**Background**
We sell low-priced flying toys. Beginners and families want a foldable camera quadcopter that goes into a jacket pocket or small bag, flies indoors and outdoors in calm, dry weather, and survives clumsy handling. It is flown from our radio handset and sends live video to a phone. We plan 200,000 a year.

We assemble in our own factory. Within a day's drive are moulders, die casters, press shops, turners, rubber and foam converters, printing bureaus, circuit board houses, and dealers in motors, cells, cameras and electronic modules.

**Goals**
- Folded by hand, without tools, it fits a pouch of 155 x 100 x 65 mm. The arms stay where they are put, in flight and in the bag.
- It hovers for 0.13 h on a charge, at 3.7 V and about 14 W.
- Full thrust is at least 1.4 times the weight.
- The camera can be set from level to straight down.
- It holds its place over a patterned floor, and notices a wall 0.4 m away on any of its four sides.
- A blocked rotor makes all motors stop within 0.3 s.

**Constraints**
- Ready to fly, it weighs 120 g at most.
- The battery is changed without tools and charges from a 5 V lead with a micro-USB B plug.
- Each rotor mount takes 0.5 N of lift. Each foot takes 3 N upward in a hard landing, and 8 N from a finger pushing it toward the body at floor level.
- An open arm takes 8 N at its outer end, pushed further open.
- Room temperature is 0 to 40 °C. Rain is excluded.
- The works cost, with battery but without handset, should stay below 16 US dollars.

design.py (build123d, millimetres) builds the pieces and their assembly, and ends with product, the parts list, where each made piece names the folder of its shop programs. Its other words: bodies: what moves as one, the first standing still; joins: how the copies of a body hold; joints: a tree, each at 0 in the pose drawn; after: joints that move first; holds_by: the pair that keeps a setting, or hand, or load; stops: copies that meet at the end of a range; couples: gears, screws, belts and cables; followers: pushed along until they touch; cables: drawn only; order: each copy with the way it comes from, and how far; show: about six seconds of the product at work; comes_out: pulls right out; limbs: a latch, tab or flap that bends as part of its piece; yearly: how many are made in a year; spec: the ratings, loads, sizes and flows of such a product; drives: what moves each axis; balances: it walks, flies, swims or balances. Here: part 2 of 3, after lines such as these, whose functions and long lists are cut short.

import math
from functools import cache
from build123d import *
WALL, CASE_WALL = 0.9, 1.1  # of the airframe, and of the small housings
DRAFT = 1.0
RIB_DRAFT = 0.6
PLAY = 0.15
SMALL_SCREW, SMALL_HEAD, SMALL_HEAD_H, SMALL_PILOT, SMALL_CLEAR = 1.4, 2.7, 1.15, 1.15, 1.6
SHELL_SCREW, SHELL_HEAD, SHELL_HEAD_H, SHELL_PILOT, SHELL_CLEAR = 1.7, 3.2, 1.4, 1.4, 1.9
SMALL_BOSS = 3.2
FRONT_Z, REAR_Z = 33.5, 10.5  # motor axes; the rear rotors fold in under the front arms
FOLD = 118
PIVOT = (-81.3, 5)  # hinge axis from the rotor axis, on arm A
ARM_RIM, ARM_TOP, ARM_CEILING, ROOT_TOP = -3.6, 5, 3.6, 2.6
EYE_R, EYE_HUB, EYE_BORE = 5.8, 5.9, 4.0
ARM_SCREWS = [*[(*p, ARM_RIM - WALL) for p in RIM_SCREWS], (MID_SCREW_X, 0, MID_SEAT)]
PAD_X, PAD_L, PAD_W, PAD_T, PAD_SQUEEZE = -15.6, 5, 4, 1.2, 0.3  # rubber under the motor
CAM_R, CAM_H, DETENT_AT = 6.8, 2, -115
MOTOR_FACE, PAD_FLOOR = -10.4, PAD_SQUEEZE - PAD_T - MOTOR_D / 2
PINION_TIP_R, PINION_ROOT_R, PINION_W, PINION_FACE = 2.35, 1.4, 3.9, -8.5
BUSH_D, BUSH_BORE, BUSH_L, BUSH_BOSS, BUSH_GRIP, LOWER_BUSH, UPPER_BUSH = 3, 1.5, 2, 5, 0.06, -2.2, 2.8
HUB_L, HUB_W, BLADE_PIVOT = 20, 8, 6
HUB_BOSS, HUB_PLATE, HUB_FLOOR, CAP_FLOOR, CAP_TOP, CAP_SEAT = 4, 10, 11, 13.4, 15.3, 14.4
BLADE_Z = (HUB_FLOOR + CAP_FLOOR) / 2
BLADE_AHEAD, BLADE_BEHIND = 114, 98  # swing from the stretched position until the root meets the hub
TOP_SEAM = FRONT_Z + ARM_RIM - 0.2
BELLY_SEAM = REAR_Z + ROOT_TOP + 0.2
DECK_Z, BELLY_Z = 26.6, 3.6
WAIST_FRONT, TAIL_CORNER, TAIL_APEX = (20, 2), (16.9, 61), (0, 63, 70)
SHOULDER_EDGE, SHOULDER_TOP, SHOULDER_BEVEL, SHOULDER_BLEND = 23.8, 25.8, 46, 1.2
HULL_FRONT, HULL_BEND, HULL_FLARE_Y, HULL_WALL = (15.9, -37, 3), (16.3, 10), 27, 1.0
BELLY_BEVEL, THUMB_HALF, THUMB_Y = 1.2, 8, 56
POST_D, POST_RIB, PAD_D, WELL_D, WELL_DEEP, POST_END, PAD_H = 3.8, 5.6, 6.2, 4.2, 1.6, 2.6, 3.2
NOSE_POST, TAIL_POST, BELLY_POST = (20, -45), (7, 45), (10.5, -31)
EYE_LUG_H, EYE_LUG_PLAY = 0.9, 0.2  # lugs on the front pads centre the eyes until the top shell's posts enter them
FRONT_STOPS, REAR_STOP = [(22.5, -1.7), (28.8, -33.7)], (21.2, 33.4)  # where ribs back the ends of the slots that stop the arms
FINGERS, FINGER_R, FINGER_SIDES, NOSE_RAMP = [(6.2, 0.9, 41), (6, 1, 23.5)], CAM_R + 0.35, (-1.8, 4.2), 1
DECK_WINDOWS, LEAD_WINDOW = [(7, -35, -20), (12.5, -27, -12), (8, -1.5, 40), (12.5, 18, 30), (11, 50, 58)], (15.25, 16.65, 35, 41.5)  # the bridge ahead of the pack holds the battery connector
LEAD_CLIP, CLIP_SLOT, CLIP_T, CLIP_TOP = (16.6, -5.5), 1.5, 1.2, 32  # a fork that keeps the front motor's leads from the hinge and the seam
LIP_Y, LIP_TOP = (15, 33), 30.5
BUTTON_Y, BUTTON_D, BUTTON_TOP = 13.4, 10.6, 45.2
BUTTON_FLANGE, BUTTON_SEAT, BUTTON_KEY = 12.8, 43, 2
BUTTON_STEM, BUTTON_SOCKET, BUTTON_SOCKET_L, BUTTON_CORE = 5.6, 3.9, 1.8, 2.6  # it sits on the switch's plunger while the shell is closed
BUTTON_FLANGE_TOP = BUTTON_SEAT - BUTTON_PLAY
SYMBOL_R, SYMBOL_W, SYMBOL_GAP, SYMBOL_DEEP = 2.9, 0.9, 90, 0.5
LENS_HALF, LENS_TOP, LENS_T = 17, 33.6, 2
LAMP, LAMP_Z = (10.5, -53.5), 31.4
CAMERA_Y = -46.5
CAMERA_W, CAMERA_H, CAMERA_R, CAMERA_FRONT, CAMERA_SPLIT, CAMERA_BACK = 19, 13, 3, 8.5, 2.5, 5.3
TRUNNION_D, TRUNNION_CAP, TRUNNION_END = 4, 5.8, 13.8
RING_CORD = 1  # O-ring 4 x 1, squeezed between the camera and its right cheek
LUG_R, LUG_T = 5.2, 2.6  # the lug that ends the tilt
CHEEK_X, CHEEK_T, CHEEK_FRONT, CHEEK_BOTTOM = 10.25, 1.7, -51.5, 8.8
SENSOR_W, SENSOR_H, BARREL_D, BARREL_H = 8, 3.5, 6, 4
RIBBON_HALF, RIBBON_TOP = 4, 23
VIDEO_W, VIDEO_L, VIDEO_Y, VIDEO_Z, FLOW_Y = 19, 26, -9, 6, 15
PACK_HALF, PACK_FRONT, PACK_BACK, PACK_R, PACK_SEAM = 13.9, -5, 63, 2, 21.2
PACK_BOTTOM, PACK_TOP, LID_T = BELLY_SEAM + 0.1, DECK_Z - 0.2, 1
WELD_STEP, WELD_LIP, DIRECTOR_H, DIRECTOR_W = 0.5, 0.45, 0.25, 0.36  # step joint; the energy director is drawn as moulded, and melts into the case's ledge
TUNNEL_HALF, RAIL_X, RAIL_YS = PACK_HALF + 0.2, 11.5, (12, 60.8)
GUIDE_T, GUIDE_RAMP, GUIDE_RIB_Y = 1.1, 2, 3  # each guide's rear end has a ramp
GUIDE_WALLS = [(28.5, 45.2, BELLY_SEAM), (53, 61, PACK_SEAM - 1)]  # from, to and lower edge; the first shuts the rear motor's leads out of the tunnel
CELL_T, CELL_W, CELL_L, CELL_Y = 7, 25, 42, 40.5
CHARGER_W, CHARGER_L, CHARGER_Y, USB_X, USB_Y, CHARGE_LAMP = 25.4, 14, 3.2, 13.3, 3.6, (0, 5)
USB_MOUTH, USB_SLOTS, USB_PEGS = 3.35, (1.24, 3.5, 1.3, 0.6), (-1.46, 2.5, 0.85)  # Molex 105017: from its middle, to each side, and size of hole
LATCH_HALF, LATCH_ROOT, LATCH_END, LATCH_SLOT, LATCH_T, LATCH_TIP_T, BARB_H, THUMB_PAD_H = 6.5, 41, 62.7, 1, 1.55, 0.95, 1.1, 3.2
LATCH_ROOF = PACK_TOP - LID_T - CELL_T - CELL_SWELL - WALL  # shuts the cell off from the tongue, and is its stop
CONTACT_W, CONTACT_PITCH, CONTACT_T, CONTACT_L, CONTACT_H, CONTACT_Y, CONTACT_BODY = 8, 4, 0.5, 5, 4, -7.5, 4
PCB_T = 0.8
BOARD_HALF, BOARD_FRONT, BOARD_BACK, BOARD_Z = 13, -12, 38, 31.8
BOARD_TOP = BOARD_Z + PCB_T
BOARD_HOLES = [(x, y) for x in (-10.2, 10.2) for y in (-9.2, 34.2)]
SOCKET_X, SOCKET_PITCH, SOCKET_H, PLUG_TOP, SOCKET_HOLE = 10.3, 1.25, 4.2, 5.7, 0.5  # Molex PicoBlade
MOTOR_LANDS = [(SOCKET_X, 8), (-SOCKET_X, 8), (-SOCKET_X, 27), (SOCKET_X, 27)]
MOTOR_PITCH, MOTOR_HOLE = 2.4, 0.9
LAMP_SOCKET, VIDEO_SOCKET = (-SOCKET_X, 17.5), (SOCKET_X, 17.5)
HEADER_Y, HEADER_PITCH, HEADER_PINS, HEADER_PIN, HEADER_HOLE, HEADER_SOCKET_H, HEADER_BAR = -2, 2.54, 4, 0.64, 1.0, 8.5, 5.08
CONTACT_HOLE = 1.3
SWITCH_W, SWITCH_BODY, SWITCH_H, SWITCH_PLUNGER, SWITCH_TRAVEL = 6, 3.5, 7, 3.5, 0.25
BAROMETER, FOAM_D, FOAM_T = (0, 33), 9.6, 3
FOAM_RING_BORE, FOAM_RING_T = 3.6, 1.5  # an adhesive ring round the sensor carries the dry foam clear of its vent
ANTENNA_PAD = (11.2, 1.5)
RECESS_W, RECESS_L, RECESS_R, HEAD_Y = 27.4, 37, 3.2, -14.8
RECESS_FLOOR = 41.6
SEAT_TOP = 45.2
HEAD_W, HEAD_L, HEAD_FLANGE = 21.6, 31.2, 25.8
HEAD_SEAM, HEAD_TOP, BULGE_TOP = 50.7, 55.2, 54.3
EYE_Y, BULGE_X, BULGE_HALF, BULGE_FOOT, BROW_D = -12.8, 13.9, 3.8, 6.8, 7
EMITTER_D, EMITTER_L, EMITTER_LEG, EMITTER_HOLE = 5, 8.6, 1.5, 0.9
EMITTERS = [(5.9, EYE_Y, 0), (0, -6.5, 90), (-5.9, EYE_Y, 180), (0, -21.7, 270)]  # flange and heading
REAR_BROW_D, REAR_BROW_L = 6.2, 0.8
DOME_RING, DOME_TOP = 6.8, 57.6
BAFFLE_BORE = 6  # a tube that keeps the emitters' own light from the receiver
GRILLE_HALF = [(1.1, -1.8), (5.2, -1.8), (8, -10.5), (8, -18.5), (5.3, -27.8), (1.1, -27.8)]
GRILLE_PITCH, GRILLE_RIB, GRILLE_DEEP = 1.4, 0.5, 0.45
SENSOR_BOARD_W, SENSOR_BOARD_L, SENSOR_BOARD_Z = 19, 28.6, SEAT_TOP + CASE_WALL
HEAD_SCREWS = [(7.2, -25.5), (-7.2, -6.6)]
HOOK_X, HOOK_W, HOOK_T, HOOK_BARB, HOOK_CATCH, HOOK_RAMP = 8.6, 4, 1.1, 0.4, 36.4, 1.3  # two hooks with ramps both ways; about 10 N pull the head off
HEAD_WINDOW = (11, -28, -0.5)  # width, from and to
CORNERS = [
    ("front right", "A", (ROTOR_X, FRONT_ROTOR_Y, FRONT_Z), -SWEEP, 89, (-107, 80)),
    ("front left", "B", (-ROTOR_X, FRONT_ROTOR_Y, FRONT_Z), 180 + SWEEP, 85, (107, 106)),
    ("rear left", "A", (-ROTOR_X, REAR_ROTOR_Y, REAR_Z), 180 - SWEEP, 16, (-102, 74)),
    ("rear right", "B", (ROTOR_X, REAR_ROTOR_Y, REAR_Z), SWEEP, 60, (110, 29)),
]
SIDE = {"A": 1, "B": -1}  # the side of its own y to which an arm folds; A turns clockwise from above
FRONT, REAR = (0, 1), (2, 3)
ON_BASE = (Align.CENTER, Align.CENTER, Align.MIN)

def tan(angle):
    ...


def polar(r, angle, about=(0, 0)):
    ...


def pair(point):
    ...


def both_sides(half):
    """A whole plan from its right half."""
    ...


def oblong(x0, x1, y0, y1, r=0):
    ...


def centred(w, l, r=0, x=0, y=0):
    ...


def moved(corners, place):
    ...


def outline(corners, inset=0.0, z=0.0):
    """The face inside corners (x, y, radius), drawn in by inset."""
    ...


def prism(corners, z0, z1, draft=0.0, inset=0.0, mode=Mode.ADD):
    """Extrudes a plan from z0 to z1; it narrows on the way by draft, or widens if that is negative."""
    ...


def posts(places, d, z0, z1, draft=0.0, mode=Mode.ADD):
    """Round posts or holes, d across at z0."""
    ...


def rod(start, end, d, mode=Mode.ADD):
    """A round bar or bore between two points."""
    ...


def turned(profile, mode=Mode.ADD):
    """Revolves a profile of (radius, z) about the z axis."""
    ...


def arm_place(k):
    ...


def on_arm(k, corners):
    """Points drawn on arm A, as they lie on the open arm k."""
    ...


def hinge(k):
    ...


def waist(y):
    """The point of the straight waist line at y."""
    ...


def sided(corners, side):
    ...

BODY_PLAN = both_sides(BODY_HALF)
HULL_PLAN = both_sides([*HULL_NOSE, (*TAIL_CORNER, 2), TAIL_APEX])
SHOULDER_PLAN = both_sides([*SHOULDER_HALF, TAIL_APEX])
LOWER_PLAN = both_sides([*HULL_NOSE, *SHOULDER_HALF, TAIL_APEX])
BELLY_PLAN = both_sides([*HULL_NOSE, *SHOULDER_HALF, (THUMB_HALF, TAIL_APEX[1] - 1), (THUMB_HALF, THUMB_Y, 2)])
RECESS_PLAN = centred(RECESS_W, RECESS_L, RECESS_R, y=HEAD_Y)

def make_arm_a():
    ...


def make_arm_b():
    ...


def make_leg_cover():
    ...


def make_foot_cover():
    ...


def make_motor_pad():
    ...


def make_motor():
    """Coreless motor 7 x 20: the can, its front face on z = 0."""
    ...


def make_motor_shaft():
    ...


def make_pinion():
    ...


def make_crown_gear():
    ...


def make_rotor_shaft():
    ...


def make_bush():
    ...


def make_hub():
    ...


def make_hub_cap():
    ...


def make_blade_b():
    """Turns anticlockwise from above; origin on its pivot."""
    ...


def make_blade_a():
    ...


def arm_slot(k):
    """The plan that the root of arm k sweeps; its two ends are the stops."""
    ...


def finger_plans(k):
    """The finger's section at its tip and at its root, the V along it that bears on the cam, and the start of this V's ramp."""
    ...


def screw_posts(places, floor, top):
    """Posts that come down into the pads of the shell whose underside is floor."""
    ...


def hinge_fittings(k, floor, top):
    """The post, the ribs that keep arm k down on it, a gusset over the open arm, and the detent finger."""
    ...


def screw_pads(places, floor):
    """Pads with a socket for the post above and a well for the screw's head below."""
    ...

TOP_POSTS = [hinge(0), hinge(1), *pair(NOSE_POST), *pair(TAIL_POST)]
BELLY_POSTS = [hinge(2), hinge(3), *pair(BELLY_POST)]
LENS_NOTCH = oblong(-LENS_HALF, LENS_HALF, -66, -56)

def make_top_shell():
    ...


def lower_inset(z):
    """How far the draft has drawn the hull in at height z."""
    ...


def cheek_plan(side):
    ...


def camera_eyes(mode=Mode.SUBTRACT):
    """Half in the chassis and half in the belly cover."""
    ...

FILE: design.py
def make_chassis():
    floor, inner = DECK_Z + WALL, HULL_WALL + 2 * lower_inset(BELLY_SEAM)
    with BuildPart() as shoulders:
        prism(LOWER_PLAN, BELLY_Z, SHOULDER_EDGE, 0, 0.6)
        prism(SHOULDER_PLAN, SHOULDER_EDGE, SHOULDER_TOP - 0.4, SHOULDER_BEVEL, 0.6)
    with BuildPart() as hinges:
        for k in REAR:
            hinge_fittings(k, BELLY_Z, SHOULDER_TOP - 0.5)
        add(shoulders.part, mode=Mode.INTERSECT)
    with BuildPart() as chassis:
        prism(LOWER_PLAN, SHOULDER_EDGE, BELLY_SEAM, RIB_DRAFT)
        prism(SHOULDER_PLAN, SHOULDER_EDGE, SHOULDER_TOP, SHOULDER_BEVEL)
        fillet([e for e in chassis.edges().group_by(Axis.Z)[-1] if abs(e.center().X) > TAIL_CORNER[0]], SHOULDER_BLEND)
        prism(HULL_PLAN, SHOULDER_EDGE, DECK_Z)
        prism(BODY_PLAN, DECK_Z, TOP_SEAM, DRAFT)
        prism(BODY_PLAN, TOP_SEAM, floor, DRAFT, WALL + 0.1, Mode.SUBTRACT)
        prism(LOWER_PLAN, SHOULDER_EDGE, BELLY_SEAM, -RIB_DRAFT, inner, Mode.SUBTRACT)
        prism(SHOULDER_PLAN, SHOULDER_EDGE, SHOULDER_TOP - HULL_WALL, SHOULDER_BEVEL, inner + 0.25, Mode.SUBTRACT)
        prism(HULL_PLAN, SHOULDER_EDGE, DECK_Z, 0, inner, Mode.SUBTRACT)
        add(hinges.part)
        for k in REAR:
            prism(oblong(*[x * math.copysign(1, hinge(k)[0]) for x in (TUNNEL_HALF + 0.2, 17)], 45.2, 52.5), SHOULDER_TOP - HULL_WALL, DECK_Z)
        screw_posts(BELLY_POSTS[2:], BELLY_Z, DECK_Z)
        # Battery tunnel: mouth, guides and stops
        prism(oblong(-TUNNEL_HALF, TUNNEL_HALF, 58, 66), DECK_Z, BELLY_SEAM, -RIB_DRAFT, mode=Mode.SUBTRACT)
        for side in (1, -1):
            x0, x1 = TUNNEL_HALF, TUNNEL_HALF + GUIDE_T
            for y0, y1, bottom in GUIDE_WALLS:
                prism(sided([(x0, y0), (x1, y0), (x1, y1), (x1 - 0.45, y1), (x0, y1 - GUIDE_RAMP)], side), DECK_Z, bottom, RIB_DRAFT)
            prism(sided(oblong(x0 + 0.4, 17.8, GUIDE_WALLS[0][0], GUIDE_WALLS[0][0] + 1.2), side), DECK_Z, BELLY_SEAM, RIB_DRAFT)
            y0, y1 = GUIDE_RIB_Y - 0.6, GUIDE_RIB_Y + 0.6
            prism(sided([(x0, y0), (15.7, y0), (15.7, y1 + 2 * GUIDE_RAMP), (x0, y1)], side), DECK_Z, BELLY_SEAM, RIB_DRAFT)
            prism(oblong(side * 11, side * 15.6, PACK_FRONT - 1.1, PACK_FRONT), DECK_Z, PACK_SEAM - 3, RIB_DRAFT)
            prism(cheek_plan(side), DECK_Z, BELLY_SEAM, RIB_DRAFT, -0.14)
            x0, x1, y0, y1 = LEAD_WINDOW
            prism(oblong(side * x0, side * x1, y0, y1, 0.6), DECK_Z, floor, mode=Mode.SUBTRACT)
            for way in (1, -1):
                prism(centred(CLIP_T, 2, 0, side * LEAD_CLIP[0] + way * (CLIP_SLOT + CLIP_T) / 2, LEAD_CLIP[1]), CLIP_TOP, floor, -RIB_DRAFT)
            # Lip that locates the top shell, and the cradle of a headlight
            lip = [(side * (waist(y)[0] - inset), y) for inset, ys in ((WALL + 0.2, LIP_Y), (2 * WALL + 0.2, LIP_Y[::-1])) for y in ys]
            prism(lip, floor, LIP_TOP)
            prism(centred(5.4, 2, 0, side * LAMP[0], LAMP[1] - 2.1), floor, LAMP_Z, DRAFT)
            rod((side * LAMP[0], LAMP[1], LAMP_Z), (side * LAMP[0], LAMP[1] - 5, LAMP_Z), 3.1, Mode.SUBTRACT)
        stop = oblong(-CHEEK_X - 0.5, -TRUNNION_END, CAMERA_Y - LUG_T - 1.6, CAMERA_Y - LUG_T - 0.03)
        prism(stop, BELLY_SEAM + TRUNNION_CAP / 2 + 0.2, DECK_Z, -RIB_DRAFT)
        camera_eyes()
        prism(centred(2 * RIBBON_HALF, 5, y=HULL_FRONT[1]), RIBBON_TOP, BELLY_SEAM, -DRAFT, mode=Mode.SUBTRACT)
        for half, y0, y1 in DECK_WINDOWS:
            prism(oblong(-half, half, y0, y1, 3), DECK_Z, floor, mode=Mode.SUBTRACT)
        # A collar holds the battery connector close above its blades, which pass down through a gap behind it
        pocket = centred(CONTACT_W + 0.1, CONTACT_BODY + 0.1, y=CONTACT_Y)
        prism(pocket, floor, floor + 1.5, DRAFT, -1.2)
        prism(pocket, DECK_Z, floor + 1.5, mode=Mode.SUBTRACT)
        prism(pocket, floor + 1, floor + 1.5, -35, mode=Mode.SUBTRACT)
        prism(oblong(-CONTACT_PITCH / 2 - 0.6, CONTACT_PITCH / 2 + 0.6, CONTACT_Y, 0), DECK_Z, floor + 1.5, mode=Mode.SUBTRACT)
        prism(centred(2 * NOSE_POST[0], WALL, y=NOSE_POST[1]), DECK_Z + PAD_H - 0.4, floor, -DRAFT)
        for k in FRONT:
            bore, top = EYE_HUB + 2 * EYE_LUG_PLAY, FRONT_Z + ARM_RIM + EYE_LUG_H
            for size in ((bore + 2 * WALL, 1.2), (1.2, bore + 2 * WALL)):
                prism(centred(*size, 0, *hinge(k)), top, floor, -RIB_DRAFT)
            posts([hinge(k)], bore, DECK_Z + PAD_H, top, mode=Mode.SUBTRACT)
            posts([hinge(k)], bore + 0.7, top, top - 0.5, 40, Mode.SUBTRACT)
        screw_pads(TOP_POSTS, DECK_Z)
        posts(BELLY_POSTS[2:], POST_D - 1.8, BELLY_Z + POST_END + 7, floor, -RIB_DRAFT, Mode.SUBTRACT)  # cored from above
        posts(pair((BOARD_HOLES[-1][0], BUTTON_Y)), 2.4, BOARD_Z, floor, -DRAFT)  # back the board beside the switch
        posts(BOARD_HOLES, SMALL_BOSS, BOARD_Z, floor, -DRAFT)
        posts(BOARD_HOLES, SMALL_PILOT, BOARD_Z, floor, RIB_DRAFT, Mode.SUBTRACT)
    return chassis.part


def belly_body(inset):
    """The belly cover as a solid, drawn in by inset."""
    knee = BELLY_Z + BELLY_BEVEL + inset * tan(22.5)
    with BuildPart() as body:
        prism(BELLY_PLAN, BELLY_SEAM, knee, RIB_DRAFT, lower_inset(BELLY_SEAM) + inset)
        prism(BELLY_PLAN, knee, BELLY_Z + inset, 45, lower_inset(knee) + inset)
    return body.part


def belly_slots(mode):
    for k in REAR:
        prism(arm_slot(k), REAR_Z + ARM_RIM - 0.2, BELLY_SEAM, -RIB_DRAFT, -0.03, mode)


def make_belly_cover():
    floor = BELLY_Z + WALL
    with BuildPart() as belly:
        add(belly_body(0))
        for side in (1, -1):
            prism(cheek_plan(side), BELLY_SEAM, CHEEK_BOTTOM, DRAFT)
        chamfer([e for e in belly.edges().filter_by(Axis.X) if e.center().Y < CHEEK_FRONT + 1 and e.center().Z < BELLY_SEAM - 1], 2.5)
        prism(oblong(-CHEEK_X - 0.5, -TRUNNION_END, CAMERA_Y + TRUNNION_CAP / 2 + 0.3, CAMERA_Y + LUG_R), BELLY_SEAM, BELLY_SEAM - 2.5)
        add(belly_body(WALL), mode=Mode.SUBTRACT)
        camera_eyes()
        belly_slots(Mode.SUBTRACT)
        screw_pads(BELLY_POSTS, BELLY_Z)
        for side in (1, -1):
            prism(oblong(side * RAIL_X - WALL / 2, side * RAIL_X + WALL / 2, *RAIL_YS), BELLY_SEAM, floor - 0.2, -RIB_DRAFT)
            prism(oblong(side * RAIL_X, side * REAR_STOP[0], REAR_STOP[1] - WALL / 2, REAR_STOP[1] + WALL / 2), BELLY_SEAM - 1, floor - 0.2, -RIB_DRAFT)
            # Ledge and fence for the video board
            prism(centred(1.6, VIDEO_L - 6, 0, side * (VIDEO_W / 2 - 1.2), VIDEO_Y), floor, VIDEO_Z)
            prism(centred(4, WALL, 0, side * 6, VIDEO_Y + side * (VIDEO_L / 2 + PLAY + WALL / 2)), floor, VIDEO_Z + PCB_T)
        # Pocket and window of the flow camera
        prism(centred(SENSOR_W + 0.2 + 2 * WALL, SENSOR_W + 0.2 + 2 * WALL, 0.8, y=FLOW_Y), floor, floor + 2.8)
        prism(centred(SENSOR_W + 0.2, SENSOR_W + 0.2, y=FLOW_Y), floor, floor + 2.8, mode=Mode.SUBTRACT)
        posts([(0, FLOW_Y)], BARREL_D + 0.2, BELLY_Z, floor, mode=Mode.SUBTRACT)
        # Vents under the video board, and the driver's way to the tail screws
        with BuildSketch(Plane.XY.offset(BELLY_Z)):
            with Locations((0, VIDEO_Y)):
                with GridLocations(0, 3.4, 1, 6):
                    SlotOverall(11, 1.5)
            with Locations(*pair(TAIL_POST)):
                Circle(WELL_D / 2 + 0.1)
        extrude(amount=WALL, mode=Mode.SUBTRACT)
    return belly.part


def make_nose_lens():
    with BuildPart() as width:
        prism(LENS_NOTCH, TOP_SEAM, LENS_TOP, DRAFT)
        prism(LENS_NOTCH, TOP_SEAM, DECK_Z)
    with BuildPart() as lens:
        prism(BODY_PLAN, TOP_SEAM, LENS_TOP - 0.05, DRAFT)
        prism(BODY_PLAN, DECK_Z + WALL, TOP_SEAM, 0, WALL + 0.15)
        prism(BODY_PLAN, DECK_Z + WALL, TOP_SEAM, 0, LENS_T + 0.1, Mode.SUBTRACT)
        prism(BODY_PLAN, TOP_SEAM, LENS_TOP, -DRAFT, LENS_T + 0.1, Mode.SUBTRACT)
        add(width.part, mode=Mode.INTERSECT)
    return lens.part


def make_power_button():
    """Origin on its axis."""
    flange = BUTTON_FLANGE_TOP
    with BuildPart() as button:
        posts([(0, 0)], BUTTON_D, flange, BUTTON_TOP)
        fillet(button.edges().group_by(Axis.Z)[-1], 0.4)
        posts([(0, 0)], BUTTON_FLANGE, flange - CASE_WALL, flange)
        prism(oblong(-BUTTON_KEY / 2, BUTTON_KEY / 2, 0, BUTTON_FLANGE / 2 + 1.8), flange - CASE_WALL, flange)
        posts([(0, 0)], BUTTON_D - 2 * CASE_WALL, flange - CASE_WALL, BUTTON_TOP - CASE_WALL - SYMBOL_DEEP, mode=Mode.SUBTRACT)
        plunger, ceiling = BOARD_TOP + SWITCH_H, BUTTON_TOP - CASE_WALL - SYMBOL_DEEP
        posts([(0, 0)], BUTTON_STEM, plunger - BUTTON_SOCKET_L, ceiling, -RIB_DRAFT)
        posts([(0, 0)], BUTTON_SOCKET, plunger - BUTTON_SOCKET_L, plunger, mode=Mode.SUBTRACT)
        posts([(0, 0)], BUTTON_SOCKET + 0.5, plunger - BUTTON_SOCKET_L, plunger - BUTTON_SOCKET_L + 0.4, 40, Mode.SUBTRACT)
        posts([(0, 0)], BUTTON_CORE, plunger, ceiling, RIB_DRAFT, Mode.SUBTRACT)
        with BuildSketch(Plane.XY.offset(BUTTON_TOP)):
            SlotArc(Edge.make_circle(SYMBOL_R, Plane.XY, SYMBOL_GAP / 2 - 90, 270 - SYMBOL_GAP / 2), SYMBOL_W)
            with Locations((0, -2)):
                SlotOverall(3.4, SYMBOL_W, rotation=90)
        extrude(amount=-SYMBOL_DEEP, mode=Mode.SUBTRACT)
    return button.part


# ================================================================ Camera: origin on the tilt axis, the lens toward +z
CAMERA_PLAN = centred(CAMERA_W, CAMERA_H, CAMERA_R)
CAMERA_MODULE_Z = CAMERA_FRONT - 0.3 - BARREL_H - SENSOR_H


def make_camera_shell():
    face = CAMERA_FRONT - 0.4 - CASE_WALL
    with BuildPart() as shell:
        prism(CAMERA_PLAN, 0, CAMERA_FRONT, 2)
        fillet(shell.edges().group_by(Axis.Z)[-1], 0.7)
        prism(CAMERA_PLAN, -CAMERA_SPLIT, 0)
        rod((-TRUNNION_END, 0, 0), (TRUNNION_END, 0, 0), TRUNNION_D)
        # On the left: a collar that bears on the cheek, and the lug
        rod((0, 0, 0), (-CHEEK_X + 0.03, 0, 0), TRUNNION_CAP - 1)
        rod((-CHEEK_X - CHEEK_T - 0.3, 0, 0), (-TRUNNION_END, 0, 0), TRUNNION_CAP)
        prism(oblong(-CHEEK_X - CHEEK_T - 0.3, -TRUNNION_END, 0, LUG_T), -0.5, -LUG_R, DRAFT)
        prism(CAMERA_PLAN, -CAMERA_SPLIT, face, 1.5, CASE_WALL, Mode.SUBTRACT)
        prism(centred(CAMERA_W - 5, CAMERA_H - 4.4, 1.5), CAMERA_FRONT, CAMERA_FRONT - 0.4, 30, mode=Mode.SUBTRACT)
        # Tube that takes the lens barrel
        posts([(0, 0)], BARREL_D + 0.1 + 2 * CASE_WALL, CAMERA_MODULE_Z + SENSOR_H, face, -DRAFT)
        posts([(0, 0)], BARREL_D + 0.1, CAMERA_FRONT, 0, -RIB_DRAFT, Mode.SUBTRACT)
    return shell.part


def make_camera_back():
    with BuildPart() as back:
        prism(CAMERA_PLAN, -CAMERA_SPLIT, -CAMERA_BACK, 15)
        prism(CAMERA_PLAN, -CAMERA_SPLIT, -CAMERA_SPLIT + 1.2, 0, CASE_WALL + 0.05)
        prism(CAMERA_PLAN, -CAMERA_BACK + CASE_WALL, -CAMERA_SPLIT + 1.2, 0, 2 * CASE_WALL + 0.05, Mode.SUBTRACT)
        prism(centred(2 * RIBBON_HALF, 1.2, 0.5), -CAMERA_BACK, 0, mode=Mode.SUBTRACT)
    return back.part


def make_friction_ring():
    with BuildPart() as ring:
        Torus((TRUNNION_D + RING_CORD) / 2, RING_CORD / 2)
    return ring.part


def camera_module(barrel):
    with BuildPart() as module:
        prism(centred(SENSOR_W, SENSOR_W, 0.4), 0, SENSOR_H)
        posts([(0, 0)], BARREL_D, SENSOR_H, SENSOR_H + barrel)
        chamfer(module.edges().group_by(Axis.Z)[-1], 0.3)
        posts([(0, 0)], 3.6, SENSOR_H + barrel, SENSOR_H + barrel - 0.5, 60, Mode.SUBTRACT)
    return module.part


def make_front_camera():
    return camera_module(BARREL_H)


def make_flow_camera():
    return camera_module(WALL)


def make_video_board():
    """Wi-Fi video board with its processor, flash memory and two ribbon sockets."""
    with BuildPart() as board:
        prism(centred(VIDEO_W, VIDEO_L, 1), 0, PCB_T)
        prism(centred(6, 6, x=-2), PCB_T, PCB_T + 0.9)
        prism(centred(4, 5, x=5, y=3), PCB_T, PCB_T + 1.5)
        for side in (1, -1):
            prism(centred(11, 3.5, y=side * (VIDEO_L / 2 - 2)), PCB_T, PCB_T + 1.5)
    return board.part


# ================================================================ Battery
PACK_PLAN = oblong(-PACK_HALF, PACK_HALF, PACK_FRONT, PACK_BACK, PACK_R)
CHARGER_Z = PACK_SEAM - PCB_T
CHARGER_POSTS, CHARGER_SCREWS = pair((9.5, CHARGER_Y + 5.9)), pair((7, PACK_FRONT + 3.6))
PACK_CONTACTS = pair((CONTACT_PITCH / 2, PACK_FRONT + 4))
CELL_PADS = pair((3.8, CHARGER_Y + CHARGER_L / 2 - 2.3))
THERMISTOR_PAD = (-7, CHARGER_Y + 4.6)
BARB_Y = THUMB_Y - WALL - 0.3
WELD_LEDGE = PACK_SEAM - WELD_STEP


def along_pack(sections, mode=Mode.ADD):
    """Lofts rectangles (y, half width, top) that stand on the pack's underside."""
    loft([Plane.XZ.offset(-y) * outline(oblong(-half, half, PACK_BOTTOM, top)) for y, half, top in sections], ruled=True, mode=mode)


def latch_room(end, mode):
    """The room round the tongue, open below and to the rear, where a side core draws out of it."""
    along_pack([(y, LATCH_HALF + LATCH_SLOT + (y - LATCH_ROOT) * tan(RIB_DRAFT), LATCH_ROOF + (y - LATCH_END) * tan(RIB_DRAFT)) for y in (LATCH_ROOT, end)], mode)


def make_battery_case():
    floor, housing = PACK_BOTTOM + WALL, LATCH_HALF + LATCH_SLOT + WALL + 0.2
    with BuildPart() as case:
        prism(PACK_PLAN, PACK_SEAM, PACK_BOTTOM, RIB_DRAFT)
        chamfer(case.edges().group_by(Axis.Z)[0], 0.4)
        prism(PACK_PLAN, PACK_SEAM, floor, RIB_DRAFT, WALL, Mode.SUBTRACT)
        prism(PACK_PLAN, PACK_SEAM, WELD_LEDGE, 0, WELD_LIP, Mode.SUBTRACT)
        posts(CHARGER_POSTS, 2, CHARGER_Z - PLAY, floor, -DRAFT)
        # Latch: a tongue under a closed housing, rooted in a rib from wall to wall, with a barb and a ribbed thumb pad
        prism(oblong(-housing, housing, LATCH_ROOT - 0.5, PACK_BACK - 0.5), LATCH_ROOF + WALL, floor, -RIB_DRAFT)
        prism(oblong(0.5 - PACK_HALF, PACK_HALF - 0.5, LATCH_ROOT - 1.2, LATCH_ROOT), LATCH_ROOF + WALL, floor, -RIB_DRAFT)
        latch_room(PACK_BACK + 1, Mode.SUBTRACT)
        along_pack([(LATCH_ROOT, LATCH_HALF, PACK_BOTTOM + LATCH_T), (LATCH_END, LATCH_HALF - 0.25, PACK_BOTTOM + LATCH_TIP_T)])
        barb = [(BARB_Y - 3.4, PACK_BOTTOM), (BARB_Y - 0.6, PACK_BOTTOM - BARB_H), (BARB_Y, PACK_BOTTOM - BARB_H), (BARB_Y, PACK_BOTTOM)]
        extrude(Plane.YZ * outline(barb), amount=LATCH_HALF - 1, both=True)
        for k in range(3):
            prism(centred(2 * LATCH_HALF - 1, 1, 0.3, y=LATCH_END - 0.6 - 2 * k), PACK_BOTTOM, PACK_BOTTOM - THUMB_PAD_H, RIB_DRAFT)
    return case.part


def lid_mouths(bottom, mode):
    """For the contacts, and for the micro-USB B socket."""
    prism(centred(CONTACT_W + 0.3, 3, y=PACK_FRONT), bottom, PACK_SEAM + CONTACT_H + 0.1, DRAFT, mode=mode)
    prism(centred(3, 8.5, 0, PACK_HALF, USB_Y), bottom, PACK_SEAM + 2.9, mode=mode)


def make_battery_lid():
    ceiling, ridge = PACK_TOP - LID_T, (WELD_LIP + WALL) / 2 + 0.03
    with BuildPart() as lid:
        prism(PACK_PLAN, PACK_SEAM, PACK_TOP, RIB_DRAFT)
        chamfer(lid.edges().group_by(Axis.Z)[-1], 0.4)
        # Tongue of the step joint, and the energy director under it
        prism(PACK_PLAN, PACK_SEAM, WELD_LEDGE, 0, WELD_LIP + 0.05)
        slope = math.degrees(math.atan((DIRECTOR_W / 2 - 0.03) / DIRECTOR_H))
        prism(PACK_PLAN, WELD_LEDGE, WELD_LEDGE - DIRECTOR_H, slope, ridge - DIRECTOR_W / 2)
        prism(PACK_PLAN, WELD_LEDGE, WELD_LEDGE - DIRECTOR_H, -slope, ridge + DIRECTOR_W / 2, Mode.SUBTRACT)
        prism(PACK_PLAN, WELD_LEDGE, ceiling, RIB_DRAFT, CASE_WALL - 0.05, Mode.SUBTRACT)
        # The charger board is screwed on beside the blade socket, and rests on two posts behind
        posts(CHARGER_POSTS, 2, PACK_SEAM, ceiling, -DRAFT)
        posts(CHARGER_SCREWS, SMALL_BOSS, PACK_SEAM, ceiling, -RIB_DRAFT)
        posts(CHARGER_SCREWS, SMALL_PILOT, PACK_SEAM, ceiling - 0.2, RIB_DRAFT, Mode.SUBTRACT)
        lid_mouths(WELD_LEDGE - DIRECTOR_H, Mode.SUBTRACT)
        posts([CHARGE_LAMP], 1.5, ceiling, PACK_TOP, mode=Mode.SUBTRACT)  # shows the charging lamp
    return lid.part


def make_cell():
    with BuildPart() as cell:
        prism(centred(CELL_W, CELL_L), -CELL_T, 0)
        fillet(cell.edges().filter_by(Axis.Y), 2)
        prism(centred(CELL_W - 4, 2, y=-CELL_L / 2 - 1), -CELL_T + 2, -2)  # sealed terrace with the tabs
    return cell.part


def make_charger_board():
    with BuildPart() as board:
        prism(centred(CHARGER_W, CHARGER_L, 1, y=CHARGER_Y), 0, PCB_T)
        posts(PACK_CONTACTS, CONTACT_HOLE, 0, PCB_T, mode=Mode.SUBTRACT)
        posts(CHARGER_SCREWS, SMALL_CLEAR, 0, PCB_T, mode=Mode.SUBTRACT)
        with BuildSketch():
            with Locations((USB_X - USB_MOUTH, USB_Y)):
                with Locations(*[(USB_SLOTS[0], side * USB_SLOTS[1]) for side in (1, -1)]):
                    SlotOverall(*USB_SLOTS[2:])
                with Locations(*[(USB_PEGS[0], side * USB_PEGS[1]) for side in (1, -1)]):
                    Circle(USB_PEGS[2] / 2)
        extrude(amount=PCB_T, mode=Mode.SUBTRACT)
    return board.part


def make_battery_socket():
    """Stands on the charger board, with a funnel and a slot for each blade of the connector."""
    with BuildPart() as socket:
        prism(oblong(-CONTACT_W / 2, CONTACT_W / 2, PACK_FRONT + 0.1, PACK_FRONT + 6.5), 0, CONTACT_H)
        for x, _ in PACK_CONTACTS:
            prism(centred(CONTACT_T, 2 * CONTACT_L + 1, 0, x, PACK_FRONT), 0.5, CONTACT_H - 0.5, mode=Mode.SUBTRACT)
            prism([(x - 0.9, PACK_FRONT), (x + 0.9, PACK_FRONT), (x, PACK_FRONT + 1.5)], 0.5, CONTACT_H - 0.5, mode=Mode.SUBTRACT)
        posts(PACK_CONTACTS, CONTACT_HOLE - 0.3, -PCB_T - 1, 0)
    return socket.part


def make_charging_socket():
    """Micro-USB B receptacle, 6.9 x 1.85 inside, with four legs through the board; origin under its mouth."""
    with BuildPart() as socket:
        prism(oblong(-5, 0, -3.75, 3.75), 0, 2.6)
        prism(oblong(-3.8, 0, -3.45, 3.45), 0.3, 2.15, mode=Mode.SUBTRACT)
        prism(oblong(-3.8, -1, -2.5, 2.5), 1.25, 1.85)
        for side in (1, -1):
            prism(centred(0.8, 0.25, 0, USB_SLOTS[0] - USB_MOUTH, side * USB_SLOTS[1]), -PCB_T, 0)
            prism(centred(0.25, 0.6, 0, USB_PEGS[0] - USB_MOUTH, side * USB_PEGS[1]), -PCB_T, 0)
    return socket.part


def make_battery_connector():
    """Hangs under the main board; its two bevelled blades point aft."""
    with BuildPart() as connector:
        prism(centred(CONTACT_W, CONTACT_BODY, y=CONTACT_Y), PACK_SEAM, BOARD_Z)
        tip = PACK_FRONT + CONTACT_L
        blade_plan = both_sides([(CONTACT_T / 2, CONTACT_Y), (CONTACT_T / 2, tip - 0.6), (0.1, tip)])
        for x, _ in PACK_CONTACTS:
            prism(moved(blade_plan, Pos(x, 0)), PACK_SEAM + 0.9, PACK_SEAM + CONTACT_H - 0.9)
        posts(pair((CONTACT_PITCH / 2, CONTACT_Y)), CONTACT_HOLE - 0.3, BOARD_Z, BOARD_TOP + 1)
    return connector.part


# ================================================================ Avoidance head
BULGE_HALF_PLAN = [(HEAD_W / 2, EYE_Y - BULGE_FOOT), (BULGE_X, EYE_Y - BULGE_HALF), (BULGE_X, EYE_Y + BULGE_HALF), (HEAD_W / 2, EYE_Y + BULGE_FOOT)]
HEAD_PLAN = both_sides([(HEAD_W / 2, HEAD_Y - HEAD_L / 2, 0.4), *BULGE_HALF_PLAN, (HEAD_W / 2, HEAD_Y + HEAD_L / 2, 0.4)])
HEAD_OPENING = oblong(-HEAD_WINDOW[0] / 2, HEAD_WINDOW[0] / 2, *HEAD_WINDOW[1:], 1)
HOOK_WINDOW = oblong(HOOK_X - 0.08, HOOK_X + 1.2, HEAD_Y - HOOK_W / 2 - 0.2, HEAD_Y + HOOK_W / 2 + 0.2)  # lets the mould's steel down to the barb
HOOK_CREST = HOOK_CATCH - HOOK_BARB
RECEIVER_PINS = [(0, EYE_Y + k * HEADER_PITCH) for k in (-1, 0, 1)]
HEADER_XS = [(k - (HEADER_PINS - 1) / 2) * HEADER_PITCH for k in range(HEADER_PINS)]


def emitter_seats(mode=Mode.SUBTRACT):
    for x, y, heading in EMITTERS:
        rod((*polar(2, heading, (x, y)), HEAD_SEAM), (*polar(EMITTER_L + 2, heading, (x, y)), HEAD_SEAM), EMITTER_D + 0.1, mode)


def make_head_seat():
    """The white plate that fills the recess and clips into its floor."""
    with BuildPart() as seat:
        prism(RECESS_PLAN, RECESS_FLOOR, SEAT_TOP, RIB_DRAFT, 0.2)
        fillet(seat.edges().group_by(Axis.Z)[-1], 0.3)
        prism(RECESS_PLAN, RECESS_FLOOR, SEAT_TOP - CASE_WALL, RIB_DRAFT, 0.2 + CASE_WALL, Mode.SUBTRACT)
        root, tip = SEAT_TOP - CASE_WALL, HOOK_CREST - 0.2 - HOOK_RAMP
        hook = [(HOOK_X - 0.08, root), (HOOK_X, HOOK_CATCH), (HOOK_X + HOOK_BARB, HOOK_CREST), (HOOK_X + HOOK_BARB, HOOK_CREST - 0.2),
                (HOOK_X - 0.3, tip), (HOOK_X - HOOK_T, tip), (HOOK_X - HOOK_T - 0.1, root)]
        for side in (1, -1):
            prism(sided(HOOK_WINDOW, side), root, SEAT_TOP, mode=Mode.SUBTRACT)
            extrude(Plane.XZ.offset(-HEAD_Y) * outline(sided(hook, side)), amount=HOOK_W / 2, both=True)
        prism(HEAD_OPENING, RECESS_FLOOR, SEAT_TOP, mode=Mode.SUBTRACT)
        posts(HEAD_SCREWS, SMALL_CLEAR, RECESS_FLOOR, SEAT_TOP, mode=Mode.SUBTRACT)
    return seat.part


def make_head_base():
    with BuildPart() as base:
        prism(HEAD_PLAN, HEAD_SEAM, SENSOR_BOARD_Z, -RIB_DRAFT)
        prism(HEAD_PLAN, SEAT_TOP, SENSOR_BOARD_Z, 0, -0.1)
        prism(centred(HEAD_FLANGE, HEAD_L + 0.2, 0.3, y=HEAD_Y), SEAT_TOP, SENSOR_BOARD_Z)
        prism(HEAD_PLAN, HEAD_SEAM, SENSOR_BOARD_Z, RIB_DRAFT, CASE_WALL, Mode.SUBTRACT)
        emitter_seats()
        prism(HEAD_OPENING, SEAT_TOP, SENSOR_BOARD_Z, mode=Mode.SUBTRACT)
        posts(HEAD_SCREWS, SMALL_CLEAR, SEAT_TOP, SENSOR_BOARD_Z, mode=Mode.SUBTRACT)
    return base.part

def make_head_cap():
    ceiling = HEAD_TOP - CASE_WALL - GRILLE_DEEP
    with BuildPart() as cap:
        prism(centred(HEAD_W, HEAD_L, 0.4, y=HEAD_Y), HEAD_SEAM, HEAD_TOP, DRAFT)
        chamfer(cap.edges().group_by(Axis.Z)[-1], 0.3)
        prism(both_sides([(HEAD_W / 2 - 1, EYE_Y - BULGE_FOOT - 1), *BULGE_HALF_PLAN[1:3], (HEAD_W / 2 - 1, EYE_Y + BULGE_FOOT + 1)]), HEAD_SEAM, BULGE_TOP, DRAFT)
        rod((-BULGE_X - 0.4, EYE_Y, HEAD_SEAM), (BULGE_X + 0.4, EYE_Y, HEAD_SEAM), BROW_D)
        rod((0, HEAD_Y, HEAD_SEAM), (0, HEAD_Y + HEAD_L / 2 + REAR_BROW_L, HEAD_SEAM), REAR_BROW_D)
        split(bisect_by=Plane.XY.offset(HEAD_SEAM))
        prism(centred(HEAD_W, HEAD_L, y=HEAD_Y), HEAD_SEAM, ceiling, DRAFT, CASE_WALL, Mode.SUBTRACT)
        prism(both_sides([(HEAD_W / 2 - 2, EYE_Y - BULGE_FOOT - 2), *BULGE_HALF_PLAN[1:3], (HEAD_W / 2 - 2, EYE_Y + BULGE_FOOT + 2)]), HEAD_SEAM, BULGE_TOP - CASE_WALL, DRAFT, CASE_WALL, Mode.SUBTRACT)
        emitter_seats()
        posts(HEAD_SCREWS, SMALL_BOSS, SENSOR_BOARD_Z + PCB_T, ceiling, -RIB_DRAFT)
        posts(HEAD_SCREWS, SMALL_PILOT, SENSOR_BOARD_Z + PCB_T, ceiling, RIB_DRAFT, Mode.SUBTRACT)
        posts([(0, EYE_Y)], BAFFLE_BORE + 2 * WALL, SENSOR_BOARD_Z + PCB_T + 0.1, ceiling, -RIB_DRAFT)
        posts([(0, EYE_Y)], BAFFLE_BORE + 0.05, SENSOR_BOARD_Z + PCB_T + 0.1, ceiling, RIB_DRAFT, Mode.SUBTRACT)
        # Two ribbed fields, and the ring round the receiver's dome
        with BuildSketch(Plane.XY.offset(HEAD_TOP)):
            add(outline(GRILLE_HALF))
            with Locations(*[(GRILLE_HALF[0][0] + k * GRILLE_PITCH - GRILLE_RIB / 2, HEAD_Y) for k in range(1, 5)]):
                Rectangle(GRILLE_RIB, HEAD_L, mode=Mode.SUBTRACT)
            mirror(about=Plane.YZ)
        extrude(amount=-GRILLE_DEEP, mode=Mode.SUBTRACT)
        posts([(0, EYE_Y)], DOME_RING + 0.4, HEAD_TOP - GRILLE_DEEP, HEAD_TOP + 0.4, 20)
        posts([(0, EYE_Y)], EMITTER_D + 0.1, ceiling, DOME_TOP, mode=Mode.SUBTRACT)
    return cap.part


def lamp_body(d, length):
    """A domed lamp along +z, its flange on z = 0."""
    posts([(0, 0)], d + 0.8, 0, 1)
    posts([(0, 0)], d, 1, length - d / 2)
    with Locations((0, 0, length - d / 2)):
        Sphere(d / 2, arc_size1=0, align=ON_BASE)


def make_emitter():
    """Its legs are bent toward +x, down to the board."""
    with BuildPart() as emitter:
        lamp_body(EMITTER_D, EMITTER_L)
        for y in (-HEADER_PITCH / 2, HEADER_PITCH / 2):
            prism(centred(0.5, 0.5, y=y), 0, -EMITTER_LEG)
            prism(oblong(-0.25, HEAD_SEAM - SENSOR_BOARD_Z + 0.8, y - 0.25, y + 0.25), -EMITTER_LEG - 0.25, -EMITTER_LEG + 0.25)
    return emitter.part


def make_receiver():
    """Photodiode, amplifier with gain control, 38 kHz band filter and demodulator in one dome; legs out, ground and supply."""
    with BuildPart() as receiver:
        lamp_body(EMITTER_D, EMITTER_L)
        for _, y in RECEIVER_PINS:
            prism(centred(0.5, 0.5, y=y - EYE_Y), 0, SENSOR_BOARD_Z - 0.8 - DOME_TOP + EMITTER_L)
    return receiver.part


def make_headlight():
    with BuildPart() as lamp:
        lamp_body(3, 5.2)
        for x, _ in pair((1.25, 0)):
            prism(centred(0.5, 0.5, x=x), 0, -4)
    return lamp.part


def emitter_pins(x, y, heading):
    return [polar(HEADER_PITCH / 2, heading + turn, polar(-EMITTER_LEG, heading, (x, y))) for turn in (90, -90)]


def make_sensor_board():
    with BuildPart() as board:
        prism(centred(SENSOR_BOARD_W, SENSOR_BOARD_L, 1, y=HEAD_Y), 0, PCB_T)
        posts(HEAD_SCREWS, SMALL_CLEAR, 0, PCB_T, mode=Mode.SUBTRACT)
        posts([p for e in EMITTERS for p in emitter_pins(*e)] + RECEIVER_PINS, EMITTER_HOLE, 0, PCB_T, mode=Mode.SUBTRACT)
        posts([(x, HEADER_Y) for x in HEADER_XS], HEADER_HOLE, 0, PCB_T, mode=Mode.SUBTRACT)
    return board.part


def make_head_plug():
    """Stacking pin header, 2.54 mm pitch, its tails clipped; origin under the sensor board."""
    with BuildPart() as plug:
        prism(centred(HEADER_PINS * HEADER_PITCH, HEADER_PITCH), -HEADER_BAR, 0)
        for x in HEADER_XS:
            prism(centred(HEADER_PIN, HEADER_PIN, x=x), -HEADER_BAR - 6, PCB_T + 0.9)
    return plug.part


# ================================================================ Main board and its fittings
def socket_pins(place, poles, pitch=SOCKET_PITCH):
    return [(place[0], place[1] + (k - (poles - 1) / 2) * pitch) for k in range(poles)]


def motor_holes(k):
    """Plus lies toward the nose."""
    return socket_pins(MOTOR_LANDS[k], 2, MOTOR_PITCH)


def make_main_board():
    with BuildPart() as board:
        prism(oblong(-BOARD_HALF, BOARD_HALF, BOARD_FRONT, BOARD_BACK, 1), 0, PCB_T)
        posts(BOARD_HOLES, SMALL_CLEAR, 0, PCB_T, mode=Mode.SUBTRACT)
        posts(socket_pins(LAMP_SOCKET, 2) + socket_pins(VIDEO_SOCKET, 3), SOCKET_HOLE, 0, PCB_T, mode=Mode.SUBTRACT)
        posts([p for k in (*FRONT, *REAR) for p in motor_holes(k)], MOTOR_HOLE, 0, PCB_T, mode=Mode.SUBTRACT)
        posts([(x, HEADER_Y) for x in HEADER_XS] + [ANTENNA_PAD], HEADER_HOLE, 0, PCB_T, mode=Mode.SUBTRACT)
        posts(pair((CONTACT_PITCH / 2, CONTACT_Y)), CONTACT_HOLE, 0, PCB_T, mode=Mode.SUBTRACT)
    return board.part


def make_head_socket():
    """Female pin header 1 x 4, 2.54 mm pitch; its springs are drawn as a throat that grips the pin"""
    with BuildPart() as strip:
        prism(centred(HEADER_PINS * HEADER_PITCH, 2.5), 0, HEADER_SOCKET_H)
        for x in HEADER_XS:
            prism(centred(HEADER_PIN - 0.02, HEADER_PIN - 0.02, x=x), HEADER_SOCKET_H - 6.5, HEADER_SOCKET_H, mode=Mode.SUBTRACT)
            prism(centred(1.35, 1.35, x=x), HEADER_SOCKET_H, HEADER_SOCKET_H - 0.35, 45, mode=Mode.SUBTRACT)
            prism(centred(0.6, 0.25, x=x), -3, 0)
    return strip.part


def plug_plan(poles):
    """Section of a 1.25 mm plug, with the key rib on its back."""
    half = (poles - 1) * SOCKET_PITCH / 2 + 1
    return [(-0.7, -half), (1.2, -half), (1.2, -0.4), (1.6, -0.4), (1.6, 0.4), (1.2, 0.4), (1.2, half), (-0.7, half)]


def lead_socket(poles):
    with BuildPart() as socket:
        prism(centred(3.2, (poles - 1) * SOCKET_PITCH + 3, x=0.45), 0, SOCKET_H)
        prism(plug_plan(poles), 1, SOCKET_H, mode=Mode.SUBTRACT)
        posts(socket_pins((0, 0), poles), SOCKET_HOLE - 0.15, -PCB_T - 1.2, 0)
    return socket.part


def lead_plug(poles):
    with BuildPart() as plug:
        prism(plug_plan(poles), 1, SOCKET_H, inset=-0.01)
        prism(centred(2.6, (poles - 1) * SOCKET_PITCH + 3, x=0.3), SOCKET_H, PLUG_TOP)
        posts(socket_pins((0, 0), poles), 0.9, PLUG_TOP - 1, PLUG_TOP, mode=Mode.SUBTRACT)
    return plug.part


def make_lead_socket():
    return lead_socket(2)


def make_lead_plug():
    return lead_plug(2)


def make_video_socket():
    return lead_socket(3)


def make_video_plug():
    return lead_plug(3)


def make_switch():
    """Tactile switch 6 x 6 x 7, surface mount."""
    with BuildPart() as body:
        prism(centred(SWITCH_W, SWITCH_W), 0, SWITCH_BODY)
        for y in (-2.25, 2.25):
            prism(centred(9, 0.7, y=y), 0, 0.3)
        posts([(0, 0)], SWITCH_PLUNGER + 0.2, SWITCH_BODY - 0.8 - SWITCH_TRAVEL, SWITCH_BODY, mode=Mode.SUBTRACT)
    return body.part


def make_switch_plunger():
    with BuildPart() as plunger:
        posts([(0, 0)], SWITCH_PLUNGER, SWITCH_BODY - 0.8, SWITCH_H)
        chamfer(plunger.edges().group_by(Axis.Z)[-1], 0.15)
    return plunger.part


def make_barometer_foam():
    with BuildPart() as foam:
        posts([(0, 0)], FOAM_D, 0, FOAM_T)
    return foam.part


def make_barometer_ring():
    with BuildPart() as ring:
        posts([(0, 0)], FOAM_D, 0, FOAM_RING_T)
        posts([(0, 0)], FOAM_RING_BORE, 0, FOAM_RING_T, mode=Mode.SUBTRACT)
    return ring.part


def tapping_screw(d, length, head, height):
    """Pan head with a cross recess; origin under the head."""
    with BuildPart() as screw:
        turned([(0, -length), (0.15, -length), (d / 2, 0.8 * d - length), (d / 2, 0), (head / 2, 0), (head / 2, height), (0, height)])
        fillet(screw.edges().filter_by(GeomType.CIRCLE).group_by(Axis.Z)[-1], height / 2)
        for size in ((0.6 * head, 0.14 * head), (0.14 * head, 0.6 * head)):
            prism(centred(*size), height, 0.35 * height, 5, mode=Mode.SUBTRACT)
    return screw.part


def make_small_screw():
    return tapping_screw(SMALL_SCREW, 4, SMALL_HEAD, SMALL_HEAD_H)


def make_head_screw():
    return tapping_screw(SMALL_SCREW, 6, SMALL_HEAD, SMALL_HEAD_H)


def make_shell_screw():
    return tapping_screw(SHELL_SCREW, 5, SHELL_HEAD, SHELL_HEAD_H)


# ================================================================ Places
ALL = range(len(CORNERS))
ALONG_ARM = Rot(0, 90, 0)
UPSIDE_DOWN = Rot(180, 0, 0)
CAMERA_PLACE = Location((0, CAMERA_Y, BELLY_SEAM), (90, 0, 0))
BLADES = [(k, j) for k in ALL for j in (0, 1)]


def motor_place(k):
    return arm_place(k) * Pos(MOTOR_FACE, 0) * ALONG_ARM


def rotor_place(k):
    return Location(CORNERS[k][2], (0, 0, CORNERS[k][4]))


def blade_place(k, j):
    return rotor_place(k) * Rot(0, 0, 180 * j) * Location((BLADE_PIVOT, 0, BLADE_Z), (0, 0, CORNERS[k][5][j]))


def socket_place(place):
    """All sockets face the same way, with plus toward the nose."""
    return Location((*place, BOARD_TOP), (0, 0, 180))


def of_hand(hand):
    return [k for k in ALL if CORNERS[k][1] == hand]


if __name__ == "__main__":
    arm_a, arm_b, leg_cover, foot_cover = make_arm_a(), make_arm_b(), make_leg_cover(), make_foot_cover()
    motor, motor_shaft, pinion, crown_gear = make_motor(), make_motor_shaft(), make_pinion(), make_crown_gear()
    rotor_shaft, bush, hub, hub_cap = make_rotor_shaft(), make_bush(), make_hub(), make_hub_cap()
    blade_a, blade_b, emitter, headlight = make_blade_a(), make_blade_b(), make_emitter(), make_headlight()
    motor_pad = make_motor_pad()
    small_screw, head_screw, shell_screw = make_small_screw(), make_head_screw(), make_shell_screw()
    assembly = Compound(children=[
        Location() * make_chassis(),  # Chassis-1
        Location() * make_top_shell(),  # Top shell-1
        Location() * make_belly_cover(),  # Belly cover-1
        Location() * make_nose_lens(),  # Nose lens-1
        Pos(0, BUTTON_Y) * make_power_button(),  # Power button-1
        *[Pos(*p, DECK_Z + WELL_DEEP) * UPSIDE_DOWN * shell_screw for p in TOP_POSTS],  # Shell screw
        *[Pos(*p, BELLY_Z + WELL_DEEP) * UPSIDE_DOWN * shell_screw for p in BELLY_POSTS],  # Shell screw
        *[arm_place(k) * arm_a for k in of_hand("A")],  # Arm A
        *[arm_place(k) * arm_b for k in of_hand("B")],  # Arm B
        *[arm_place(k) * leg_cover for k in FRONT],  # Leg cover
        *[arm_place(k) * foot_cover for k in REAR],  # Foot cover
        *[arm_place(k) * Pos(*p) * UPSIDE_DOWN * small_screw for k in ALL for p in ARM_SCREWS],  # Arm screw
        *[motor_place(k) * motor for k in of_hand("B")],  # Motor
        *[motor_place(k) * motor_shaft for k in of_hand("B")],  # Motor shaft
        *[motor_place(k) * motor for k in of_hand("A")],  # Reverse motor
        *[motor_place(k) * motor_shaft for k in of_hand("A")],  # Reverse motor shaft
        *[arm_place(k) * Pos(PAD_X, 0, PAD_FLOOR) * motor_pad for k in ALL],  # Motor pad
        *[arm_place(k) * Pos(PINION_FACE, 0) * ALONG_ARM * pinion for k in ALL],  # Pinion
        *[arm_place(k) * crown_gear for k in ALL],  # Crown gear
        *[arm_place(k) * rotor_shaft for k in ALL],  # Rotor shaft
        *[arm_place(k) * Pos(0, 0, z) * bush for k in ALL for z in (LOWER_BUSH, UPPER_BUSH)],  # Bush
        *[rotor_place(k) * hub for k in ALL],  # Hub
        *[rotor_place(k) * hub_cap for k in ALL],  # Hub cap
        *[rotor_place(k) * Pos(0, 0, CAP_SEAT) * small_screw for k in ALL],  # Hub screw
        *[blade_place(k, j) * blade_a for k in of_hand("A") for j in (0, 1)],  # Blade A
        *[blade_place(k, j) * blade_b for k in of_hand("B") for j in (0, 1)],  # Blade B
        Pos(0, 0, BOARD_Z) * make_main_board(),  # Main board-1
        *[Pos(*p, BOARD_TOP) * small_screw for p in BOARD_HOLES],  # Board screw
        socket_place(LAMP_SOCKET) * make_lead_socket(),  # Lead socket-1
        socket_place(LAMP_SOCKET) * make_lead_plug(),  # Lead plug-1
        socket_place(VIDEO_SOCKET) * make_video_socket(),  # Video socket-1
        socket_place(VIDEO_SOCKET) * make_video_plug(),  # Video plug-1
        Pos(0, HEADER_Y, BOARD_TOP) * make_head_socket(),  # Head socket-1
        Location() * make_battery_connector(),  # Battery connector-1
        Pos(0, BUTTON_Y, BOARD_TOP) * make_switch(),  # Switch-1
        Pos(0, BUTTON_Y, BOARD_TOP) * make_switch_plunger(),  # Switch plunger-1
        Pos(*BAROMETER, BOARD_TOP) * make_barometer_ring(),  # Barometer ring-1
        Pos(*BAROMETER, BOARD_TOP + FOAM_RING_T) * make_barometer_foam(),  # Barometer foam-1
        *[Location((*p, LAMP_Z), (90, 0, 0)) * headlight for p in pair(LAMP)],  # Headlight
        CAMERA_PLACE * make_camera_shell(),  # Camera shell-1
        CAMERA_PLACE * make_camera_back(),  # Camera back-1
        CAMERA_PLACE * Pos((CAMERA_W / 2 + CHEEK_X) / 2, 0) * ALONG_ARM * make_friction_ring(),  # Friction ring-1
        CAMERA_PLACE * Pos(0, 0, CAMERA_MODULE_Z) * make_front_camera(),  # Front camera-1
        Pos(0, FLOW_Y, BELLY_Z + WALL + SENSOR_H) * UPSIDE_DOWN * make_flow_camera(),  # Flow camera-1
        Pos(0, VIDEO_Y, VIDEO_Z) * make_video_board(),  # Video board-1
        Location() * make_battery_case(),  # Battery case-1
        Location() * make_battery_lid(),  # Battery lid-1
        Pos(0, CELL_Y, PACK_TOP - LID_T) * make_cell(),  # Cell-1
        Pos(0, 0, CHARGER_Z) * make_charger_board(),  # Charger board-1
        *[Pos(*p, CHARGER_Z) * UPSIDE_DOWN * small_screw for p in CHARGER_SCREWS],  # Charger screw
        Pos(0, 0, PACK_SEAM) * make_battery_socket(),  # Battery socket-1
        Pos(USB_X, USB_Y, PACK_SEAM) * make_charging_socket(),  # Charging socket-1
        Location() * make_head_seat(),  # Head seat-1
        Location() * make_head_base(),  # Head base-1
        Location() * make_head_cap(),  # Head cap-1
        Pos(0, 0, SENSOR_BOARD_Z) * make_sensor_board(),  # Sensor board-1
        Pos(0, HEADER_Y, SENSOR_BOARD_Z) * make_head_plug(),  # Head plug-1
        *[Location((x, y, HEAD_SEAM), (0, 0, heading)) * ALONG_ARM * emitter for x, y, heading in EMITTERS],  # Infrared emitter
        Pos(0, EYE_Y, DOME_TOP - EMITTER_L) * make_receiver(),  # Infrared receiver-1
        *[Pos(*p, SEAT_TOP - CASE_WALL) * UPSIDE_DOWN * head_screw for p in HEAD_SCREWS],  # Head screw
    ])


# ================================================================ Product
UP, DOWN, AFT = [0, 0, 1], [0, 0, -1], [0, 1, 0]
WHITE, BLACK = "#e4e4ee plastic", "#18181c plastic"
# Seen from its shaft's end, a B arm's motor turns clockwise and an A arm's anticlockwise; red and white are plus
MOTOR_UNIT = "coreless motor 7 x 20, shaft 1, 3.7 V, 48000 rpm, clockwise (CW), leads red and blue"
REVERSE_MOTOR_UNIT = "coreless motor 7 x 20, shaft 1, 3.7 V, 48000 rpm, anticlockwise (CCW), leads white and black"
SWITCH_UNIT = "tactile switch 6 x 6 x 7, surface mount, 1.6 N"
LEAD_D, MOTOR_LEAD_D = 0.6, 0.8  # the motors are ordered with leads 120 long
LEAD_COLOURS = {"A": ("white", "black"), "B": ("red", "blue")}


def copies(piece, *numbers):
    return [f"{piece}-{n}" for n in numbers]


def named(k, what):
    return f"{CORNERS[k][0]} {what}"


def arm_copy(k):
    return f"Arm {CORNERS[k][1]}-{k // 2 + 1}"


def motor_copies(k):
    """The can and the shaft."""
    piece = "Reverse motor" if CORNERS[k][1] == "A" else "Motor"
    return [f"{piece}-{k // 2 + 1}", f"{piece} shaft-{k // 2 + 1}"]


def arm_screws(k):
    return copies("Arm screw", *range(len(ARM_SCREWS) * k + 1, len(ARM_SCREWS) * (k + 1) + 1))


def cover_copy(k):
    return f"{'Leg' if k in FRONT else 'Foot'} cover-{k % 2 + 1}"


def blade_copy(k, j):
    return f"Blade {CORNERS[k][1]}-{k // 2 * 2 + j + 1}"


def blade(k, j):
    return named(k, f"blade {j + 1}")


def outward(k):
    return [*polar(1, CORNERS[k][3]), 0]


def post_shell(k):
    return "Top shell-1" if k in FRONT else "Chassis-1"


def stowed(k, turns=0):
    """Hub across the arm and both blades along it, ready for folding."""
    _, hand, _, heading, hub_heading, swings = CORNERS[k]
    turn = (heading + 90 - hub_heading + 90) % 180 - 90
    first = 90 if math.cos(math.radians(hub_heading + turn - heading - 90)) > 0 else -90
    return {blade(k, 0) + " pivot": first - swings[0], blade(k, 1) + " pivot": -first - swings[1], named(k, "rotor"): 360 * turns - SIDE[hand] * turn}


def blade_range(k, j):
    ends = (-BLADE_AHEAD, BLADE_BEHIND) if CORNERS[k][1] == "A" else (-BLADE_BEHIND, BLADE_AHEAD)
    return [end - CORNERS[k][5][j] for end in ends]


def corner_joints(k):
    at, side = CORNERS[k][2], SIDE[CORNERS[k][1]]
    first = stowed(k) if k in REAR else {**stowed(k), **stowed(3 - k), named(3 - k, "fold"): FOLD}
    return [
        {"name": named(k, "fold"), "type": "hinge", "on": "frame", "moves": named(k, "arm"), "at": [*hinge(k), at[2]], "axis": [0, 0, side], "range": [0, FOLD], "after": first, "lifted": True, "holds_by": [post_shell(k), arm_copy(k)]},
        {"name": named(k, "rotor"), "type": "hinge", "on": named(k, "arm"), "moves": named(k, "hub"), "at": at, "axis": [0, 0, -side]},
        {"name": named(k, "motor"), "type": "hinge", "on": named(k, "arm"), "moves": named(k, "pinion"), "at": at, "axis": outward(k)},
        *[{"name": blade(k, j) + " pivot", "type": "hinge", "on": named(k, "hub"), "moves": blade(k, j), "at": list(blade_place(k, j).position), "axis": UP, "range": blade_range(k, j),
           "after": {blade(k, 1 - j) + " pivot": -CORNERS[k][5][1 - j]}, "holds_by": "load"} for j in (0, 1)],  # free at rest, flung out by the spin
    ]


def detent(k):
    """The finger bends away from the hinge about its root."""
    crest, _, root = FINGERS[k in REAR]
    plan, bottom = [p for section in finger_plans(k) for p in section], CORNERS[k][2][2] + ARM_RIM
    centre = on_arm(k, [polar(FINGER_R, DETENT_AT, PIVOT)])[0]
    away = (Vector(centre) - Vector(hinge(k))).normalized()
    box = [[pick(p[i] for p in plan) + margin for i in (0, 1)] + [z] for pick, margin, z in ((min, -0.2, bottom - NOSE_RAMP - 0.1), (max, 0.2, root))]
    lift = math.degrees((CAM_R - crest + 0.1) / (root - bottom - CAM_H))
    return {"name": named(k, "detent"), "of": post_shell(k), "box": box, "at": [*centre, root], "axis": [away.Y, -away.X, 0], "range": [-0.5, round(lift, 1)]}
